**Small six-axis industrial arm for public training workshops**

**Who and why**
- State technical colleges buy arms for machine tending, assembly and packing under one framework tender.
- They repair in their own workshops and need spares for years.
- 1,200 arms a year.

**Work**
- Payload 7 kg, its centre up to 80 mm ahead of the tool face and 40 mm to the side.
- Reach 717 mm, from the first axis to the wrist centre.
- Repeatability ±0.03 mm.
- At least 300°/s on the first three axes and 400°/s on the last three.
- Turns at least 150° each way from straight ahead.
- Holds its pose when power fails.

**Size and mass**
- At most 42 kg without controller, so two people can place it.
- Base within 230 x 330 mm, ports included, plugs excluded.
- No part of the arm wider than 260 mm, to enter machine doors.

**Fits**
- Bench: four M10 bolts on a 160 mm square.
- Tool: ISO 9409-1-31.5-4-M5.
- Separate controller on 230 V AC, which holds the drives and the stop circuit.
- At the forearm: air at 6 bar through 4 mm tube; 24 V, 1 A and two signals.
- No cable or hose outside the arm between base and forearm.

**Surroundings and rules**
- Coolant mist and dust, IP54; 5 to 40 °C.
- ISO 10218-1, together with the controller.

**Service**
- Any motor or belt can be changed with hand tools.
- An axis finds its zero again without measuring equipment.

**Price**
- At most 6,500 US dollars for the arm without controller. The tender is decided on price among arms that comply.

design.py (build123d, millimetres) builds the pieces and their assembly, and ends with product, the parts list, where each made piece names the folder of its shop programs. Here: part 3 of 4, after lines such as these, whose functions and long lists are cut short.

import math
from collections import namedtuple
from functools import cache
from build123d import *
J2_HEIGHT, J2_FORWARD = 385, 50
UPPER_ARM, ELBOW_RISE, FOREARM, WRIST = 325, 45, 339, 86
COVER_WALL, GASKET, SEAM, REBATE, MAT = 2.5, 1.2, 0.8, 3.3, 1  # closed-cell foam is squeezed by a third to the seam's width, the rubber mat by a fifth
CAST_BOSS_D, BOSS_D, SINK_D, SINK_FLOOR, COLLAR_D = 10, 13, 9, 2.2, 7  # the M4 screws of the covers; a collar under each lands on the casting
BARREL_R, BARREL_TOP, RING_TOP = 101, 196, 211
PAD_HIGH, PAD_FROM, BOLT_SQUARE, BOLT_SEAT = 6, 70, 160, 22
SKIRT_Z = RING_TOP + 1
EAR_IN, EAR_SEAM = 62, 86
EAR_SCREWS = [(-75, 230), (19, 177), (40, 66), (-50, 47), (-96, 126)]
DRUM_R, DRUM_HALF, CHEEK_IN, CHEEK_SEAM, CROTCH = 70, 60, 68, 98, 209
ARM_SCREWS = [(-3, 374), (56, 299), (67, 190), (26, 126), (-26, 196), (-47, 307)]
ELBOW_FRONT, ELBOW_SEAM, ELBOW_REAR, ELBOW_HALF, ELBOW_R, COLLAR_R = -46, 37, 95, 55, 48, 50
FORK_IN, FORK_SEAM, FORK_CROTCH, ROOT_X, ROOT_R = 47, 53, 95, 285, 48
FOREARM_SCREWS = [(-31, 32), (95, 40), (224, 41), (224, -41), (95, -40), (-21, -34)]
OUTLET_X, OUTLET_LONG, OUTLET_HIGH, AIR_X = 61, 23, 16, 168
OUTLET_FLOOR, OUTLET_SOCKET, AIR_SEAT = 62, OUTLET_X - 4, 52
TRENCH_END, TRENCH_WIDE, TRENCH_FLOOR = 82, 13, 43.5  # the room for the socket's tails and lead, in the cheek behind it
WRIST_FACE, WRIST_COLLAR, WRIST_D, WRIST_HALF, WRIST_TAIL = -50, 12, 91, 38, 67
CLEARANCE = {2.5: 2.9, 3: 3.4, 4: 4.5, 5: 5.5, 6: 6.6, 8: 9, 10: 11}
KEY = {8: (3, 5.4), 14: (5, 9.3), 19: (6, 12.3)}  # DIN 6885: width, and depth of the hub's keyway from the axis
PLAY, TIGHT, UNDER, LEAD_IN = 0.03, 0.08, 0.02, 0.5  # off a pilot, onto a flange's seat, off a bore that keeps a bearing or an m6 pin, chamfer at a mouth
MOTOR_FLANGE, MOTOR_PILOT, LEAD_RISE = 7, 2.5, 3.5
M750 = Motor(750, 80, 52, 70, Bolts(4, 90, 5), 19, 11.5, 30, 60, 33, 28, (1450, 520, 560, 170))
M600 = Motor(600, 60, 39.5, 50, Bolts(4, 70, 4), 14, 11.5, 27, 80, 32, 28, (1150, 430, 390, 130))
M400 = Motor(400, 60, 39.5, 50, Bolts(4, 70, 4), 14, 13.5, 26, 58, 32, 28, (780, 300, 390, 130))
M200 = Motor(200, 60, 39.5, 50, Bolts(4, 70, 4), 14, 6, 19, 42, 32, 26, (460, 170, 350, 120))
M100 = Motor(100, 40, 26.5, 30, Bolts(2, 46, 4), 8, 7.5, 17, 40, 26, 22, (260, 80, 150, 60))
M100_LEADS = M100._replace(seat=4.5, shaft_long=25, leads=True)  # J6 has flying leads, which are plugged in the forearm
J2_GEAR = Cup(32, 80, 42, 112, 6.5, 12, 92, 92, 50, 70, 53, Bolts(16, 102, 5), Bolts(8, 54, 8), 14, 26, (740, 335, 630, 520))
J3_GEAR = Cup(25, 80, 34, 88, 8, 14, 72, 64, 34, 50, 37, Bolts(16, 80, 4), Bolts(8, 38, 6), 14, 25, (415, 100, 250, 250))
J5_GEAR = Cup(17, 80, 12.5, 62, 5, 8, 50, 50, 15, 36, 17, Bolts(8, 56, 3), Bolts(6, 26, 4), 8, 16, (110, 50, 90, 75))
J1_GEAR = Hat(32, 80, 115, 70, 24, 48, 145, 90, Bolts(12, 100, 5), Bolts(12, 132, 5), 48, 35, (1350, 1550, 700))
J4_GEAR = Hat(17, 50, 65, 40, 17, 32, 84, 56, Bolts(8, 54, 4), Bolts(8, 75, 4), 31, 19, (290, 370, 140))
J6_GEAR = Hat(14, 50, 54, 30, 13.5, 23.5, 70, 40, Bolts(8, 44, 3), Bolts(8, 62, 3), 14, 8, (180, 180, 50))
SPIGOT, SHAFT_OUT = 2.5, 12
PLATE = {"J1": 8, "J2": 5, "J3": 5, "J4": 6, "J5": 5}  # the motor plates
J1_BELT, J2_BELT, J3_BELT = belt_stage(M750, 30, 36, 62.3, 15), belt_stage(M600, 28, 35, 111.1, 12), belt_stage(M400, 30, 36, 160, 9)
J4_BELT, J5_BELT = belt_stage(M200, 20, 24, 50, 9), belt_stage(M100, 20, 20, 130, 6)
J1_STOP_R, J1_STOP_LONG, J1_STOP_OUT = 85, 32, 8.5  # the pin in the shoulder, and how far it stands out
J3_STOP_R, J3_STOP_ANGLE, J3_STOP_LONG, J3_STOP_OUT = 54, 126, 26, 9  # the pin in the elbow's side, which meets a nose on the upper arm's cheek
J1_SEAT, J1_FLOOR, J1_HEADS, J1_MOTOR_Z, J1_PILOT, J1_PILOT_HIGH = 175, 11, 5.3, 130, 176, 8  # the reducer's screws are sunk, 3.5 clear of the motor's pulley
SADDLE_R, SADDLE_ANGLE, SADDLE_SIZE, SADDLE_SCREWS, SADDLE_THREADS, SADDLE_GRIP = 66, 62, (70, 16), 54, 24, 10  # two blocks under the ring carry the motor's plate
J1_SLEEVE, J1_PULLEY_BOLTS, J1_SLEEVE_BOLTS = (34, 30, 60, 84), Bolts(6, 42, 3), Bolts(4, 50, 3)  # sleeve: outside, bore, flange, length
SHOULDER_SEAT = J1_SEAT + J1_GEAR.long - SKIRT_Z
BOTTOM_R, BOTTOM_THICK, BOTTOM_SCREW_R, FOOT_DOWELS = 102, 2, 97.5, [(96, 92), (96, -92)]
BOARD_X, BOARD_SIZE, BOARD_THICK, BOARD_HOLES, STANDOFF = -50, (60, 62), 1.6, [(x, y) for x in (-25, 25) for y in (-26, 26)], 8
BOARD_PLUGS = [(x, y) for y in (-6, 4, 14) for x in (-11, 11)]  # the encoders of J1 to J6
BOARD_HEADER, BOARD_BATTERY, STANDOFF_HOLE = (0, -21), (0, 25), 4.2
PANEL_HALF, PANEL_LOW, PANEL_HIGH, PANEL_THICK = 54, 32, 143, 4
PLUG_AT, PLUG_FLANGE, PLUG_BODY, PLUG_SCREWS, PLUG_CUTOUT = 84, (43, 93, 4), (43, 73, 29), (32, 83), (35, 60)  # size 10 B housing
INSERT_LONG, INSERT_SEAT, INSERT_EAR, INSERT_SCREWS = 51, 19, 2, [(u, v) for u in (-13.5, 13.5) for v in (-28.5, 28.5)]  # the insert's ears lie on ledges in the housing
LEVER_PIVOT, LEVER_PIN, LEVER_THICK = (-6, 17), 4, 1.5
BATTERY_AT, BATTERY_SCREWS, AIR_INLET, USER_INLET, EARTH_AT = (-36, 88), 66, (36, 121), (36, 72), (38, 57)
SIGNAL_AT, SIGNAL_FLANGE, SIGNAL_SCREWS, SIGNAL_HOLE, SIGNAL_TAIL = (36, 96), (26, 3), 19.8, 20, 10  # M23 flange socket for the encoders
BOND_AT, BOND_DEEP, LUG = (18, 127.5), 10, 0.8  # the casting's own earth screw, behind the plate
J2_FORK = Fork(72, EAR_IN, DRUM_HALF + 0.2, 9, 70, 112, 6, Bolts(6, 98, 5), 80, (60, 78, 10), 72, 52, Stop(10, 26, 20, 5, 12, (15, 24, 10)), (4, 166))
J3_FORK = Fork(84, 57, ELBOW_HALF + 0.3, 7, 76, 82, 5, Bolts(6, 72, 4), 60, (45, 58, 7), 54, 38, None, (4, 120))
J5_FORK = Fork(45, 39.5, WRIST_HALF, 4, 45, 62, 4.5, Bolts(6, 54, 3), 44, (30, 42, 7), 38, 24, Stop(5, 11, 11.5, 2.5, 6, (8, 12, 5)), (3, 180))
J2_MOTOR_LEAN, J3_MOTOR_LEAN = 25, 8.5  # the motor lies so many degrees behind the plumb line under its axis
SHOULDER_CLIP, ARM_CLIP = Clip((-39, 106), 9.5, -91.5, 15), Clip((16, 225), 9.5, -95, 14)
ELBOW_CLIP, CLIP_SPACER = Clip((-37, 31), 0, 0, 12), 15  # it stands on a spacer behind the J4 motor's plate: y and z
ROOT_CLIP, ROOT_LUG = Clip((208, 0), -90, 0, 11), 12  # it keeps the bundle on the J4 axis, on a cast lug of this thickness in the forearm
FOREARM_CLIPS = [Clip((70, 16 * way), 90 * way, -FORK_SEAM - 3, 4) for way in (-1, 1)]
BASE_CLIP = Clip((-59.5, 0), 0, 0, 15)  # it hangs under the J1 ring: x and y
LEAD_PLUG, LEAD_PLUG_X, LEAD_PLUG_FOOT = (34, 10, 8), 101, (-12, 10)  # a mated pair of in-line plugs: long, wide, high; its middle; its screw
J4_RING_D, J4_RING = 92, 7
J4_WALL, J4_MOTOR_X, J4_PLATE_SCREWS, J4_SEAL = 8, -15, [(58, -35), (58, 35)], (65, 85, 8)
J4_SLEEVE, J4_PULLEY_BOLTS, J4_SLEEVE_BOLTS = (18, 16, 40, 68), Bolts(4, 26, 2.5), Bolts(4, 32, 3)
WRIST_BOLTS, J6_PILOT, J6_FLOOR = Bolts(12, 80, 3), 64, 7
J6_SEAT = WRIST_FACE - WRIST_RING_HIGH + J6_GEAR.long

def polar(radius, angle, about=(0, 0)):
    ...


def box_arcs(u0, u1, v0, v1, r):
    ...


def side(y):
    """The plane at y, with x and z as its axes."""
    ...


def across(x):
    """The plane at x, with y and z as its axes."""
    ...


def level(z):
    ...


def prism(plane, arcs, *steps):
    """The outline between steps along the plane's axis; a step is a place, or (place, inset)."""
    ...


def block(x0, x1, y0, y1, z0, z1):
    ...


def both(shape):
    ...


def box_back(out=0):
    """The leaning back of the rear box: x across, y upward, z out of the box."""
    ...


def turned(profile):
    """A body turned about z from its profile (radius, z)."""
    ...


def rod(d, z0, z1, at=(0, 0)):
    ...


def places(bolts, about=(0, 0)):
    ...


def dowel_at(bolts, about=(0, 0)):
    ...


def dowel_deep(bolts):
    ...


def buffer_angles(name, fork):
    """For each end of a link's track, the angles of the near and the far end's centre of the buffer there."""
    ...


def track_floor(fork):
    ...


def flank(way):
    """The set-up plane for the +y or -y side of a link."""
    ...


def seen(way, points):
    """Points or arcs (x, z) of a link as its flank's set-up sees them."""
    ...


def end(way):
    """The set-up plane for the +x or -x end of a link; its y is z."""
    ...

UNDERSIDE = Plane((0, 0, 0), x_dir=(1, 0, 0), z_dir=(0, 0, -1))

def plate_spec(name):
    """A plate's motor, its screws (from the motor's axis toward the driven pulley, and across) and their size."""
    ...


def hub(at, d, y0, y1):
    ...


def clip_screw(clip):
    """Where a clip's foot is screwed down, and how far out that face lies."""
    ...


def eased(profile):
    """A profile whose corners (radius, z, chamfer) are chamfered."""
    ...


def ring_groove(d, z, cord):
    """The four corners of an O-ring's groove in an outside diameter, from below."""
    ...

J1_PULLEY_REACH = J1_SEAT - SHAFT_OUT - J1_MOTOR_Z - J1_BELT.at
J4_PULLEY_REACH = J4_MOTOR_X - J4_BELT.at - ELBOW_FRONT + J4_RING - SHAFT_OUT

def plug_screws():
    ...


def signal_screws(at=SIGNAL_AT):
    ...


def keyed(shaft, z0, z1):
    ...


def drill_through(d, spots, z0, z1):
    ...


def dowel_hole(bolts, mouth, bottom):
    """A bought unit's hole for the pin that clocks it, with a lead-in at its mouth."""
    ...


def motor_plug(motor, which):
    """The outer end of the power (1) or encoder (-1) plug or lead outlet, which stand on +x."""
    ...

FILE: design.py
def cup_radius(gear):
    return round(gear.size * 1.27 + 0.4, 1)


def cup_mouth(gear):
    """The open end of a cup reducer's flexspline, under the input cover."""
    return gear.top - (4 if gear.size > 20 else 3)


def cup_disc(gear):
    """The top of a cup reducer's output flange, on which the flexspline stands."""
    return cup_mouth(gear) - gear.long


def cup_seal_z(gear):
    return -3.5


def cup_cord(gear):
    return 2 if gear.size > 20 else 1.5


@cache
def cup_housing(gear):
    body, bore, low, hub_r = (gear.body_d - PLAY) / 2, cup_radius(gear) + 0.3, cup_disc(gear) - 0.5, gear.shaft / 2 + 2.05
    with BuildPart() as housing:
        add(turned(eased([(bore, low), (body, low, LEAD_IN), *ring_groove(2 * body, cup_seal_z(gear), cup_cord(gear)), (body, 0), (gear.flange_d / 2, 0), (gear.flange_d / 2, gear.flange), (body, gear.flange),
                          (body, gear.top, LEAD_IN), (hub_r, gear.top), (hub_r, cup_mouth(gear) + 0.5), (bore, cup_mouth(gear) + 0.5)])))
        drill_through(CLEARANCE[gear.bolts.m], places(gear.bolts), 0, gear.flange)
        dowel_hole(gear.bolts, 0, gear.flange)
    return housing.solid()


@cache
def cup_bearing(gear):
    bore, outer, top, rim = gear.out_d / 2 + 0.05, (gear.ring_d - PLAY) / 2, cup_disc(gear) - 0.5, (gear.body_d - PLAY) / 2 - LEAD_IN
    shoulder = [(outer, top - 2), (rim, top - 2), (rim, top)] if outer < rim else [(outer, top, LEAD_IN)]
    return turned(eased([(bore, -gear.body), (outer, -gear.body, 1), *shoulder, (bore, top)]))


@cache
def cup_output(gear):
    r, cup, disc = (gear.out_d - PLAY) / 2, cup_radius(gear), cup_disc(gear)
    with BuildPart() as output:
        add(turned(eased([(0, -gear.reach), (r, -gear.reach, LEAD_IN), (r, disc), (cup, disc), (cup, cup_mouth(gear)), (cup - 1, cup_mouth(gear)), (cup - 1, disc + 1), (0, disc + 1)])))
        drill_through(gear.out_bolts.m, places(gear.out_bolts), -gear.reach, disc - 0.5)
        dowel_hole(gear.out_bolts, -gear.reach, dowel_deep(gear.out_bolts) + 1 - gear.reach)
    return output.solid()


@cache
def cup_input(gear):
    """The shaft's shoulder keeps the pulley 1 off the cover."""
    r, top, shaft, hub_r = cup_radius(gear) - 1.2, cup_mouth(gear), (gear.shaft - 0.01) / 2, gear.shaft / 2 + 2
    low = top - gear.size * 0.4
    wheel = turned(eased([(0, low), (r, low), (r, top), (hub_r, top), (hub_r, gear.top + 1), (shaft, gear.top + 1), (shaft, gear.shaft_long, LEAD_IN), (0, gear.shaft_long)]))
    return wheel.fuse(keyed(gear.shaft, gear.top + 2, gear.shaft_long - 1)).solid()


def hat_cam(gear):
    """The radius of a hat reducer's wave generator."""
    return gear.bolts.pcd / 2 - gear.bolts.m


def hat_thread(gear):
    return min(2.6 * gear.bolts.m, gear.step + 2)


@cache
def hat_spline(gear):
    r, pilot, top, bore = gear.fixed_d / 2, (gear.pilot - PLAY) / 2, gear.long - 4, gear.shaft / 2 + 0.05
    with BuildPart() as spline:
        add(turned(eased([(bore, -SPIGOT), (pilot, -SPIGOT, LEAD_IN), (pilot, 0), (r, 0, LEAD_IN), (r, top), (hat_cam(gear) + 1.2, top), (hat_cam(gear) + 1.2, 3), (bore, 3)])))
        drill_through(gear.bolts.m, places(gear.bolts), 0, hat_thread(gear))
        dowel_hole(gear.bolts, 0, dowel_deep(gear.bolts) + 1)
    return spline.solid()


@cache
def hat_output(gear, hollow=None):
    r, top, cam, spigot = gear.out_d / 2, gear.long, hat_cam(gear), (gear.spigot - PLAY) / 2
    hole, ring = (hollow[0][0] / 2 + 0.05 if hollow else 0), gear.fixed_d / 2 + 0.05
    with BuildPart() as output:
        add(turned(eased([(ring, gear.step), (r, gear.step, LEAD_IN), (r, top, LEAD_IN), (spigot, top), (spigot, top + SPIGOT, LEAD_IN), (hole, top + SPIGOT), (hole, top - 3.5),
                          (cam + 0.2, top - 3.5), (cam + 0.2, 4), (cam + 1, 4), (cam + 1, top - 3.5), (ring, top - 3.5)])))
        drill_through(CLEARANCE[gear.out_bolts.m] if hollow else gear.out_bolts.m, places(gear.out_bolts), gear.step + 2 * (not hollow), top)
        dowel_hole(gear.out_bolts, top, top - dowel_deep(gear.out_bolts) - 1)
        if hollow:
            drill_through(hollow[1].m, places(hollow[1]), top - 3.5, top + SPIGOT)
    return output.solid()


@cache
def hat_input(gear, bolts=None):
    r, bore, low, cam = (gear.shaft - PLAY) / 2, gear.bore / 2, -SHAFT_OUT if bolts else -SPIGOT, min(4 + gear.size * 0.4, gear.long - 5)
    with BuildPart() as shaft:
        add(turned(eased([(bore, low, 0.3), (r, low, 0.3), (r, 4), (hat_cam(gear), 4), (hat_cam(gear), cam), (r, cam), (r, gear.long - 4), (bore, gear.long - 4)])))
        if bolts:
            drill_through(bolts.m, places(bolts), low, low + 10)
        else:
            add(block(0, KEY[gear.bore][1], -KEY[gear.bore][0] / 2, KEY[gear.bore][0] / 2, low, gear.long), mode=Mode.SUBTRACT)
    return shaft.solid()


def make_plug_housing():
    """Origin: the middle of its face on the connector plate."""
    (fw, fh, ft), (w, h, t), (cw, ch) = PLUG_FLANGE, PLUG_BODY, PLUG_CUTOUT
    with BuildPart() as housing:
        add([prism(level, box_arcs(-fw / 2, fw / 2, -fh / 2, fh / 2, 5), 0, ft), prism(level, box_arcs(-w / 2, w / 2, -h / 2, h / 2, 5), ft, t)])
        add([block(-cw / 2, cw / 2, -INSERT_LONG / 2, INSERT_LONG / 2, -1, t), block(-cw / 2, cw / 2, -ch / 2 - 3, ch / 2 + 3, INSERT_SEAT, t + 1)], mode=Mode.SUBTRACT)
        drill_through(3, INSERT_SCREWS, INSERT_SEAT - 8, INSERT_SEAT)
        drill_through(CLEARANCE[4], [(u, v - PLUG_AT) for u, v in plug_screws()], 0, ft)
        add(both(hub(LEVER_PIVOT, LEVER_PIN, h / 2 - 4, h / 2)), mode=Mode.SUBTRACT)
    return housing.solid()


def make_plug_insert():
    (cw, ch), top = PLUG_CUTOUT, PLUG_BODY[2]
    with BuildPart() as insert:
        add([block(0.5 - cw / 2, cw / 2 - 0.5, 0.2 - INSERT_LONG / 2, INSERT_LONG / 2 - 0.2, -12, top - 4), block(0.5 - cw / 2, cw / 2 - 0.5, -ch / 2 - 2.5, ch / 2 + 2.5, INSERT_SEAT, INSERT_SEAT + INSERT_EAR)])
        drill_through(CLEARANCE[3], INSERT_SCREWS, INSERT_SEAT, INSERT_SEAT + INSERT_EAR)
        drill_through(2.2, [(5 * (u - 2.5), 6.5 * v) for u in range(6) for v in range(-3, 4)], top - 12, top)
    return insert.solid()


def make_plug_lever():
    w, h, top = PLUG_BODY
    with BuildPart() as lever:
        add(prism(across, box_arcs(-h / 2 - 2, h / 2 + 2, 9, top - 2, 3), -w / 2 - 3.5, -w / 2 - 2))
        add(prism(across, box_arcs(-12, 0, 13, 21, 1), -w / 2 - 4, -w / 2 - 3), mode=Mode.SUBTRACT)
        add(prism(side, [(-w / 2 - 3, top - 4, 2)], -h / 2, h / 2))
        for way in (-1, 1):
            add(prism(side, [(-w / 2, 13, 3.5), (0, 14, 5), (8, top - 2, 4), (-w / 2, top - 6, 3.5)], way * h / 2, way * (h / 2 + LEVER_THICK)))
        add(hub(LEVER_PIVOT, LEVER_PIN, -h, h), mode=Mode.SUBTRACT)
    return lever.solid()


def make_plug_roller():
    shank = (LEVER_PIN + 0.02) / 2
    return turned([(0, -5), (shank, -5), (shank, 0), (4, 0), (4, 3), (0, 3)])


def make_battery_holder():
    with BuildPart() as holder:
        add([prism(level, box_arcs(-4, 4, -BATTERY_SCREWS / 2 - 4, BATTERY_SCREWS / 2 + 4, 3), 0, 2), block(-8.5, 8.5, -28, 28, 0, 12)])
        add(prism(side, [(0, 9, 7.3)], -25.15, 25.15), mode=Mode.SUBTRACT)
        drill_through(CLEARANCE[3], [(0, way * BATTERY_SCREWS / 2) for way in (-1, 1)], 0, 2)
    return holder.solid()


def make_cell():
    return turned(eased([(0, 0), (7.15, 0, 0.4), (7.15, 49.1, 0.4), (2.55, 49.1), (2.55, 50.3), (0, 50.3)]))


def make_air_fitting():
    with BuildPart() as fitting:
        add(turned(eased([(2, -9), (4, -9, LEAD_IN), (4, 0), (4.2, 0), (4.2, 11), (4.8, 11), (4.8, 12.5, LEAD_IN), (2, 12.5)])))
        with BuildSketch():
            RegularPolygon(5, 6, major_radius=False)
            Circle(2, mode=Mode.SUBTRACT)
        extrude(amount=10.5)
    return fitting.solid()


def make_nut(m, flats, thick):
    with BuildPart() as nut:
        with BuildSketch():
            RegularPolygon(flats / 2, 6, major_radius=False)
            Circle(m / 2, mode=Mode.SUBTRACT)
        extrude(amount=thick)
    return nut.solid()


def make_user_socket():
    return turned([(0, -8), (3.2, -8), (3.2, -7), (4, -7), (4, 0), (5, 0), (5, 1), (4, 1), (4, 6), (3, 6), (3, 1), (0, 1)])


def make_signal_socket():
    """Origin: the middle of its face on the connector plate."""
    half, thick = SIGNAL_FLANGE[0] / 2, SIGNAL_FLANGE[1]
    with BuildPart() as socket:
        add([prism(level, box_arcs(-half, half, -half, half, 3), 0, thick), rod(SIGNAL_HOLE, -SIGNAL_TAIL, 8), rod(23, 8, 19)])
        add(rod(19, 8, 19), mode=Mode.SUBTRACT)
        drill_through(CLEARANCE[2.5], signal_screws((0, 0)), 0, thick)
    return socket.solid()


def make_lead_plug(way):
    """Both halves of a keyed in-line plug, mated, with the latch on top and the foot on the side that `way` names. Origin: under its middle."""
    (long, wide, high), (x, y) = LEAD_PLUG, LEAD_PLUG_FOOT
    with BuildPart() as plug:
        add([block(-long / 2, 4, -wide / 2, wide / 2, 0, high), block(4, long / 2, 1 - wide / 2, wide / 2 - 1, 1, high - 1), block(-2, 12, -1.5, 1.5, high - 1, high + 1)])
        add(prism(level, [(x, 0, 4.5), (x, way * y, 4.5)], 0, 2))
        drill_through(CLEARANCE[4], [(x, way * y)], 0, 2)
    return plug.solid()


def make_clip(clip):
    """Origin: its screw, on the seat; the bundle runs along y."""
    r, reach = clip.bore / 2, clip.bore / 2 + 5
    with BuildPart() as piece:
        add([hub((-reach, r + 1), 2 * r + 2, -5, 5), block(-reach, 5, -5, 5, 0, 2)])
        add([hub((-reach, r + 1), 2 * r, -5, 5), rod(CLEARANCE[4], 0, 2)], mode=Mode.SUBTRACT)
    return piece.solid()


def make_clip_spacer():
    with BuildPart() as spacer:
        with BuildSketch():
            RegularPolygon(3.5, 6, major_radius=False)
        extrude(amount=CLIP_SPACER)
        add(turned(eased([(0, -PLATE["J4"]), (2, -PLATE["J4"], LEAD_IN), (2, 0), (0, 0)])))
        drill_through(4, [(0, 0)], CLIP_SPACER - 9, CLIP_SPACER)
    return spacer.solid()


def make_standoff():
    """The collar under its head is clinched into the sheet, and the head ends flush."""
    r = STANDOFF_HOLE / 2
    return turned([(0, 0), (r + 0.04, 0), (r + 0.04, BOTTOM_THICK), (r, BOTTOM_THICK), (r, STANDOFF), (1.5, STANDOFF), (1.5, 2), (0, 2)])

def make_earth_lug():
    return (prism(level, [(0, 0, 4), (0, 12, 2.5)], 0, LUG) - rod(4.3, -1, 2)).solid()


# ================================================================ where everything stands
def facing(origin, x_dir, z_dir):
    return Plane(origin, x_dir=x_dir, z_dir=z_dir).location


def on(frame, spots, z=0, down=False):
    """Places on a frame; down: turned over, so that a screw's head lies toward -z."""
    return [frame * Pos(*at, z) * Rot(180 * down, 0, 0) for at in spots]


def point(frame, *at):
    return [round(v, 3) for v in (frame * Pos(*at)).position]


def way_of(frame, *along):
    return [round(v, 4) for v in (frame * Pos(*(along or (0, 0, 1)))).position - frame.position]


SHOULDER, ARM_AT, ELBOW_AT = Pos(0, 0, SKIRT_Z), Pos(-J2_FORWARD, 0, J2_HEIGHT), Pos(-J2_FORWARD, 0, J2_HEIGHT + UPPER_ARM)
WRIST_AT = ELBOW_AT * Pos(-FOREARM, 0, ELBOW_RISE)
FORWARD = end(-1).location
FORKS = {"J2": (ARM_AT, J2_FORK, J2_GEAR), "J3": (ELBOW_AT, J3_FORK, J3_GEAR), "J5": (WRIST_AT, J5_FORK, J5_GEAR)}
HATS = {"J1": J1_GEAR, "J4": J4_GEAR, "J6": J6_GEAR}
MOTORS = {"J1": M750, "J2": M600, "J3": M400, "J4": M200, "J5": M100, "J6": M100_LEADS}
BELTS = {"J1": J1_BELT, "J2": J2_BELT, "J3": J3_BELT, "J4": J4_BELT, "J5": J5_BELT}
HOLLOW = {"J1": (J1_SLEEVE, J1_SLEEVE_BOLTS), "J4": (J4_SLEEVE, J4_SLEEVE_BOLTS)}
PULLEY_BOLTS = {"J1": J1_PULLEY_BOLTS, "J4": J4_PULLEY_BOLTS}

# Each reducer's own frame, and each motor's: z along its shaft, x toward the driven pulley.
GEAR_AT = {"J1": Pos(0, 0, J1_SEAT), "J4": ELBOW_AT * Pos(ELBOW_FRONT - J4_RING, 0, ELBOW_RISE) * FORWARD, "J6": WRIST_AT * Pos(J6_SEAT, 0, 0) * FORWARD,
           **{j: at * flank(1).offset(fork.pad).location for j, (at, fork, _) in FORKS.items()}}
JOURNAL_AT = {j: at * flank(-1).offset(fork.journal_pad).location for j, (at, fork, _) in FORKS.items()}
MOTOR_AT = {"J1": facing((J1_BELT.centres, 0, J1_MOTOR_Z), (-1, 0, 0), (0, 0, 1)),
            "J2": GEAR_AT["J2"] * Rot(0, 0, -90 - J2_MOTOR_LEAN) * Pos(-J2_BELT.centres, 0, 0),
            "J3": GEAR_AT["J3"] * Rot(0, 0, -90 - J3_MOTOR_LEAN) * Pos(-J3_BELT.centres, 0, 0),
            "J4": ELBOW_AT * facing((J4_MOTOR_X, 0, ELBOW_RISE - J4_BELT.centres), (0, 0, 1), (-1, 0, 0)),
            "J5": GEAR_AT["J5"] * Rot(0, 0, 180) * Pos(-J5_BELT.centres, 0, 0),
            "J6": GEAR_AT["J6"] * Pos(0, 0, -J6_FLOOR) * Rot(0, 0, 90)}
PLUG_TURN = {"J1": 0, "J2": 90, "J3": 180, "J4": 0, "J5": 180, "J6": -90}
PANEL = box_back(-PANEL_THICK).location
BOTTOM = Pos(0, 0, PAD_HIGH - BOTTOM_THICK)
BOARD_AT = BOTTOM * Pos(BOARD_X, 0, STANDOFF)
J1_RING_AT, J4_RING_AT, WRIST_RING_AT = Pos(0, 0, BARREL_TOP), GEAR_AT["J4"] * Pos(0, 0, -J4_RING), WRIST_AT * Pos(WRIST_FACE, 0, 0) * FORWARD
FLANGE_AT = GEAR_AT["J6"] * Pos(0, 0, J6_GEAR.long)
UNDER_RING = Pos(0, 0, J1_SEAT - J1_FLOOR) * UNDERSIDE.location
SADDLES_AT = [UNDER_RING * Rot(0, 0, way * SADDLE_ANGLE) * Pos(SADDLE_R, 0, 0) for way in (-1, 1)]
# The tips of the two stop pins, with z into their seats.
STOP_PIN_AT = {"J1": SHOULDER * Pos(J1_STOP_R, 0, SHOULDER_SEAT - J1_STOP_OUT),
               "J3": ELBOW_AT * flank(-1).location * Pos(*polar(J3_STOP_R, J3_STOP_ANGLE), J3_FORK.link + J3_STOP_OUT) * Rot(180, 0, 0)}
OUTLET_AT = WRIST_AT * flank(-1).offset(OUTLET_FLOOR).location
COVERS = {"Shoulder": (SHOULDER, EAR_SEAM, EAR_SCREWS), "Upper arm": (ARM_AT, CHEEK_SEAM, ARM_SCREWS), "Forearm": (WRIST_AT, FORK_SEAM, FOREARM_SCREWS)}


def clip_at(clip):
    at, face = clip_screw(clip)
    return flank(-1).location * Pos(*at, face) * Rot(0, 0, clip.lean)


def belt_at(j):
    return MOTOR_AT[j] * Pos(0, 0, BELTS[j].at)


def driven_at(j):
    """The driven pulley."""
    return GEAR_AT[j] * Pos(0, 0, {"J1": -SHAFT_OUT - J1_PULLEY_REACH, "J4": -SHAFT_OUT - J4_PULLEY_REACH}.get(j, BELTS[j].at))


def flanges_at(j):
    return [belt_at(j) * Rot(turn, 0, 0) * Pos(0, 0, BELTS[j].wide / 2 + 0.5) for turn in (0, 180)]


def set_screw_at(pulley, shaft):
    return [pulley * Rot(0, -90, 0) * Pos(0, 0, shaft / 2 + 4)]


def plate_screws_at(j, lift):
    """The J1 and J4 plates are screwed from the motor's side, the others from the belt's."""
    spots = plate_spec(j)[1]
    return on(MOTOR_AT[j], spots, -lift, True) if j in HOLLOW else on(MOTOR_AT[j], spots, PLATE[j] + lift)


def pin_at(frame, bolts, z):
    return on(frame, [dowel_at(bolts)], z - dowel_deep(bolts))


def buffers_at(j):
    link, fork, _ = FORKS[j]
    radius = fork.bolts.pcd / 2
    return [link * flank(-1).location * Rot(0, 0, (near + far) / 2) * Pos(radius * math.cos(math.radians(far - near) / 2), 0, track_floor(fork)) for near, far in buffer_angles(j, fork)]


def cover_screws_at(link):
    at, seam, screws = COVERS[link]
    return [place for way in (-1, 1) for place in on(at * flank(way).location, seen(way, screws), seam + SEAM + SINK_FLOOR)]


def gaskets_at(link):
    at, seam, _ = COVERS[link]
    return [at * flank(1).offset(y).location for y in (-seam - GASKET, seam)]


# ================================================================ the harness
def bent(corners):
    """A cable's points and directions through its corners (body, point, bend radius)."""
    points = [Vector(*c[1]) for c in corners]
    ways = [(b - a).normalized() for a, b in zip(points, points[1:])]
    through = [(corners[0][0], points[0], ways[0])]
    for (body, _, radius), p, a, b in zip(corners[1:], points[1:], ways, ways[1:]):
        half = math.radians(a.get_angle(b)) / 2
        lead = radius * math.tan(half)
        middle = [(body, p + (b - a).normalized() * (radius / math.cos(half) - radius), (a + b).normalized())] * (half > 0.5)
        for step in [(body, p - a * lead, a), *middle, (body, p + b * lead, b)]:
            if (step[1] - through[-1][1]).dot(step[2]) > 3:
                through.append(step)
    if (points[-1] - through[-1][1]).length < 3:
        through.pop()
    return [[body, [round(v, 2) for v in p], [round(v, 3) for v in w]] for body, p, w in [*through, (corners[-1][0], points[-1], ways[-1])]]


# The middle of the bundle, from beside the J1 motor to the forearm
# Each joint has its slack between two clips: a loop that hangs under J1, a loop in the drum at J2, a bend at each mouth of the J3 journal, and a bow in the elbow at J4.
BASE_CLIP_Z, ELBOW_CLIP_X = J1_SEAT - J1_FLOOR - BASE_CLIP.bore / 2 - 1, J4_MOTOR_X + CLIP_SPACER + ELBOW_CLIP.bore / 2 + 1 - J2_FORWARD
TRUNK = {"start": ("base", (30, 58, 55), 0), "floor": ("base", (-45, 58, 55), 26), "base clip": ("base", (BASE_CLIP.at[0], 42, BASE_CLIP_Z), 26), "past it": ("base", (BASE_CLIP.at[0], -42, BASE_CLIP_Z), 26),
         "J1 loop": ("base", (-50, -48, 55), 26), "under J1": ("base", (0, 0, 55), 26), "over J1": ("shoulder", (0, 0, 239), 22), "skirt": ("shoulder", (-36, -34, 242), 24),
         "ear": ("shoulder", (-34.3, SHOULDER_CLIP.y, 290), 28), "J2 branch": ("shoulder", (-43, SHOULDER_CLIP.y, 342), 16),
         "J2": ("shoulder", (-50.2, SHOULDER_CLIP.y, 385), 27), "drum": ("upper arm", (-50, -32, 385), 24),
         "J2 loop": ("upper arm", (-80, -16, 335), 22), "drum rear": ("upper arm", (-11, -18, 337), 26), "neck": ("upper arm", (-14, -24, 430), 40), "waist": ("upper arm", (-36, -30, 480), 40),
         "flare": ("upper arm", (-27, -60, 535), 40), "cheek": ("upper arm", (-29.8, ARM_CLIP.y, 585), 40), "J3 branch": ("upper arm", (-38.2, ARM_CLIP.y, 635), 16),
         "J3": ("upper arm", (-50, ARM_CLIP.y, 706), 22), "elbow": ("elbow", (ELBOW_CLIP_X, ELBOW_CLIP.at[0], 706), 19),
         "J4 bow": ("elbow", (ELBOW_CLIP_X, ELBOW_CLIP.at[0], 765), 17), "tail": ("elbow", (6, -38, 759), 18), "J4": ("elbow", (6, 0, 755), 18), "bay": ("forearm", (-204, 0, 755), 0)}
BRANCH = {"J2": "J2 branch", "J3": "J3 branch", "J4": "tail", "J5": "bay", "J6": "bay"}  # the corner at which a motor's cables leave the bundle
# The bundle's cables and their diameters: those round its rim, in their order, and those in its middle.
BUNDLE_RIM = {"J3 power and brake": 5, "J5 encoder": 3.5, "J6 encoder": 3.5, "J2 power and brake": 5, "J5 power and brake": 4, "user signals": 3.5, "air tube": 4, "J6 power and brake": 4, "J4 power and brake": 4}
BUNDLE_CORE = {"J4 encoder": 3.5, "J2 encoder": 3.5, "J3 encoder": 3.5}


def slot(name, corner):
    """A cable's place (u, v) in the bundle, which closes up behind each branch and fills the next clip."""
    gone = [j for j, branch in BRANCH.items() if list(TRUNK).index(branch) < list(TRUNK).index(corner)]
    bore = [SHOULDER_CLIP, ARM_CLIP, ELBOW_CLIP, ROOT_CLIP][len(gone)].bore
    rim, core = ([other for other in group if other[:2] not in gone] for group in (BUNDLE_RIM, BUNDLE_CORE))
    if name in core:
        return polar(BUNDLE_CORE[name] / 2 / math.sin(math.pi / len(core)) if len(core) > 1 else 0, 360 * (core.index(name) + 0.5) / len(core))
    spans, k = [math.asin(BUNDLE_RIM[other] / (bore - BUNDLE_RIM[other])) for other in rim], rim.index(name)
    return polar((bore - BUNDLE_RIM[name]) / 2, 360 * (sum(spans[:k]) + (spans[k] - spans[0]) / 2) / sum(spans))


def in_trunk(name, first, last):
    """The corners of one cable of the bundle from corner `first` to corner `last`."""
    names, rows = list(TRUNK), list(TRUNK.values())
    points, frame = [Vector(*row[1]) for row in rows], [Vector(0, 1, 0), Vector(0, 0, 1)]
    corners = [(rows[0][0], points[0] + Vector(0, *slot(name, names[0])), 20)]
    for k in range(1, names.index(last) + 1):
        a = (points[k] - points[k - 1]).normalized()
        b = (points[k + 1] - points[k]).normalized() if k + 1 < len(points) else a
        middle, bend = a + b, (b - a).normalized() if (b - a).length > 1e-6 else Vector()
        mitre, (u, v) = [way - a * (way.dot(middle) / a.dot(middle)) for way in frame], slot(name, names[k])
        frame, shift = [way - b * way.dot(b) for way in mitre], mitre[0] * u + mitre[1] * v
        corners.append((rows[k][0], points[k] + shift, (rows[k][2] or 20) - shift.dot(bend) * middle.length / 2))
    return corners[names.index(first):]


def harness():
    def plug(j, which, body, lead, radius):
        """The last corner, `lead` in front of a motor's plug, and the plug."""
        frame, at = MOTOR_AT[j] * Rot(0, 0, PLUG_TURN[j]), motor_plug(MOTORS[j], which)
        return [(body, point(frame, at.X + lead, at.Y, at.Z), radius), (body, point(frame, *at), 0)]

    def from_connector(v):
        """From the back of the heavy connector round the J1 motor."""
        x, y, z = point(PANEL, 5, PLUG_AT + v, -12)
        return [("base", (x, y, z), 0), ("base", (107, y, z - 1.5), 15), ("base", (107, 47, z - 1.5), 15), ("base", (72, 49, z - 1.5), 15)]

    def from_inlet(at, deep):
        x, y, z = point(PANEL, *at, PANEL_THICK - deep)
        return [("base", (x, y, z), 0), ("base", (x - 10, y, z - 1), 14), ("base", (104, 50, z - 12), 14), ("base", (66, 52, z - 16), 14)]

    def from_board(at, rise=42):
        x, y, z = point(BOARD_AT, *at, BOARD_THICK)
        return [("base", (x, y, z), 0), ("base", (x, y, rise), 16)]

    def in_wrist(body, x, y, z, radius=12):
        return body, point(WRIST_AT, x, y, z), radius

    def lead_plug(which, way):
        return in_wrist("forearm", LEAD_PLUG_X + way * LEAD_PLUG[0] / 2, FOREARM_CLIPS[0].y, FOREARM_CLIPS[which > 0].at[1], 0)

    def j6_lead(which):
        """From its plug through its clip, in a loop round the journal's mouth, along J5, and back beside the motor."""
        clip, y, z = FOREARM_CLIPS[which > 0], -58.5 - 2.2 * which, -which * M100.frame * 0.14
        outlet = J6_SEAT + J6_FLOOR + M100.stator + M100.brake + 2
        return [lead_plug(which, -1), in_wrist("forearm", clip.at[0] - 15, clip.y, clip.at[1], 20), in_wrist("forearm", 20, y, 19 * which, 20), in_wrist("forearm", -22, y, 19 * which),
                in_wrist("forearm", -22, y, z), in_wrist("forearm", 3, y, z), *[in_wrist("wrist", x, -M100.frame / 2 - LEAD_RISE, z) for x in (3, outlet)]]

    def tail(j, which):
        """A motor cable's way from the corner at which it leaves the bundle."""
        if j == "J2":
            x, _, z = point(MOTOR_AT[j] * Rot(0, 0, PLUG_TURN[j]), 25, which * M600.frame * 0.14, 0)
            y = J2_FORK.pad - M600.stator - M600.brake - M600.encoder + 1
            return [("shoulder", (x, -88, 345 + 3 * which), 15), ("shoulder", (x, -88, z), 15), ("shoulder", (x, y, z), 0)]
        if j == "J3":
            return [*[("upper arm", (-1 - 3 * which, y, z), 15) for y, z in ((-90, 640 - 3 * which), (-88, 580), (-48, 486))], *plug(j, which, "upper arm", 30, 15)]
        if j == "J6":
            return [in_wrist("forearm", 175, -56.5, FOREARM_CLIPS[which > 0].at[1], 20), lead_plug(which, 1)]
        return plug(j, which, FIXED[j], *{"J4": (19, 12), "J5": (16, 16)}[j])

    cables = []

    def cable(name, d, finish, corners):
        cables.append({"name": name, "d": d, "finish": finish, "through": bent(corners)})

    cable("J1 power and brake", 5, "orange rubber", [*from_connector(-22), ("base", (55, 47, 30), 15), ("base", (0, 45, 25), 15), *plug("J1", -1, "base", 23, 15)])
    cable("J1 encoder", 3.5, "green rubber", [*from_board(BOARD_PLUGS[0], 36), *plug("J1", 1, "base", 25, 12)])
    for k, (j, last) in enumerate(BRANCH.items()):
        power, signal = f"{j} power and brake", f"{j} encoder"
        cable(power, BUNDLE_RIM[power], "orange rubber", [*from_connector(7 * k - 15), *in_trunk(power, "start", last), *tail(j, 1)])
        run = in_trunk(signal, "floor", last)
        cable(signal, (BUNDLE_RIM | BUNDLE_CORE)[signal], "green rubber", [*from_board(BOARD_PLUGS[k + 1]), ("base", run[0][1] + (run[1][1] - run[0][1]) * 0.3, 16), *run[1:], *tail(j, -1)])
    cable("J6 power lead", 4, "orange rubber", j6_lead(1))
    cable("J6 encoder lead", 3.5, "green rubber", j6_lead(-1))
    for k in (0, 1):
        x, y, z = point(PANEL, SIGNAL_AT[0] + 6 * k - 3, SIGNAL_AT[1], PANEL_THICK - SIGNAL_TAIL)
        board, low = from_board((BOARD_HEADER[0] + 12 * k - 6, BOARD_HEADER[1]), 36), 36 - 6 * k
        cable(f"encoder trunk {k + 1}", 5, "green rubber", [("base", (x, y, z), 0), ("base", (x - 18, y, z - 1.5), 15), ("base", (112, y, low), 15), ("base", (110, -47, low), 15),
                                                            ("base", (40, -49, low), 20), ("base", (-5, -40, 36), 20), *board[::-1]])
    socket = [in_wrist("forearm", x, y, 0, 11) for x, y in ((175, -57), (TRENCH_END + 8, -57), (TRENCH_END - 7, -TRENCH_FLOOR - 3), (OUTLET_SOCKET + 10, -TRENCH_FLOOR - 3), (OUTLET_SOCKET, 8 - OUTLET_FLOOR - SEAM))]
    cable("user signals", BUNDLE_RIM["user signals"], "black rubber", [*from_inlet(USER_INLET, 8), *in_trunk("user signals", "start", "bay"), *socket])
    cable("air tube", BUNDLE_RIM["air tube"], "blue plastic", [*from_inlet(AIR_INLET, 9), *in_trunk("air tube", "start", "bay"), *[in_wrist("forearm", AIR_X, 0, z, 14) for z in (0, AIR_SEAT - 9)]])
    x, y, z = point(PANEL, BATTERY_AT[0], BATTERY_AT[1] - 28, -6)
    cable("battery lead", 2, "red rubber", [("base", (x, y, z), 0), ("base", (x - 3, y, z - 33), 8), ("base", (112, -47, 48), 8), ("base", (20, -52, 42), 8), ("base", (-15, -30, 30), 8),
                                            *from_board(BOARD_BATTERY, 32)[::-1]])
    corners = [(-10, PLUG_AT - 24, -12), (-10, PLUG_AT - 24, -24), (-4, PLUG_AT - 38, -22), (8, PLUG_AT - 38, -6), (EARTH_AT[0] - 14, EARTH_AT[1], -LUG)]
    cable("plate earth", 2.5, "yellow rubber", [("base", point(PANEL, *corner), 8) for corner in corners])
    corners = [(-8, PLUG_AT + 24, -12), (-8, PLUG_AT + 24, -25), (-18, PLUG_AT - 18, -25), (-42, PLUG_AT - 18, -25), (-32, BOND_AT[1] - 2, -22), (-12, BOND_AT[1], PANEL_THICK + LUG - BOND_DEEP),
               (BOND_AT[0] - 14, BOND_AT[1], PANEL_THICK + LUG - BOND_DEEP)]
    cable("base earth", 2.5, "yellow rubber", [("base", point(PANEL, *corner), 8) for corner in corners])
    return cables


# ================================================================ the parts list
Item = namedtuple("Item", "body shape places entry")
JOINTS = ["J1", "J2", "J3", "J4", "J5", "J6"]
LINKS = ["base", "shoulder", "upper arm", "elbow", "forearm", "wrist", "flange"]
FIXED, MOVED = dict(zip(JOINTS, LINKS)), dict(zip(JOINTS, LINKS[1:]))
WHITE, COVER_WHITE = "white paint", "white plastic"
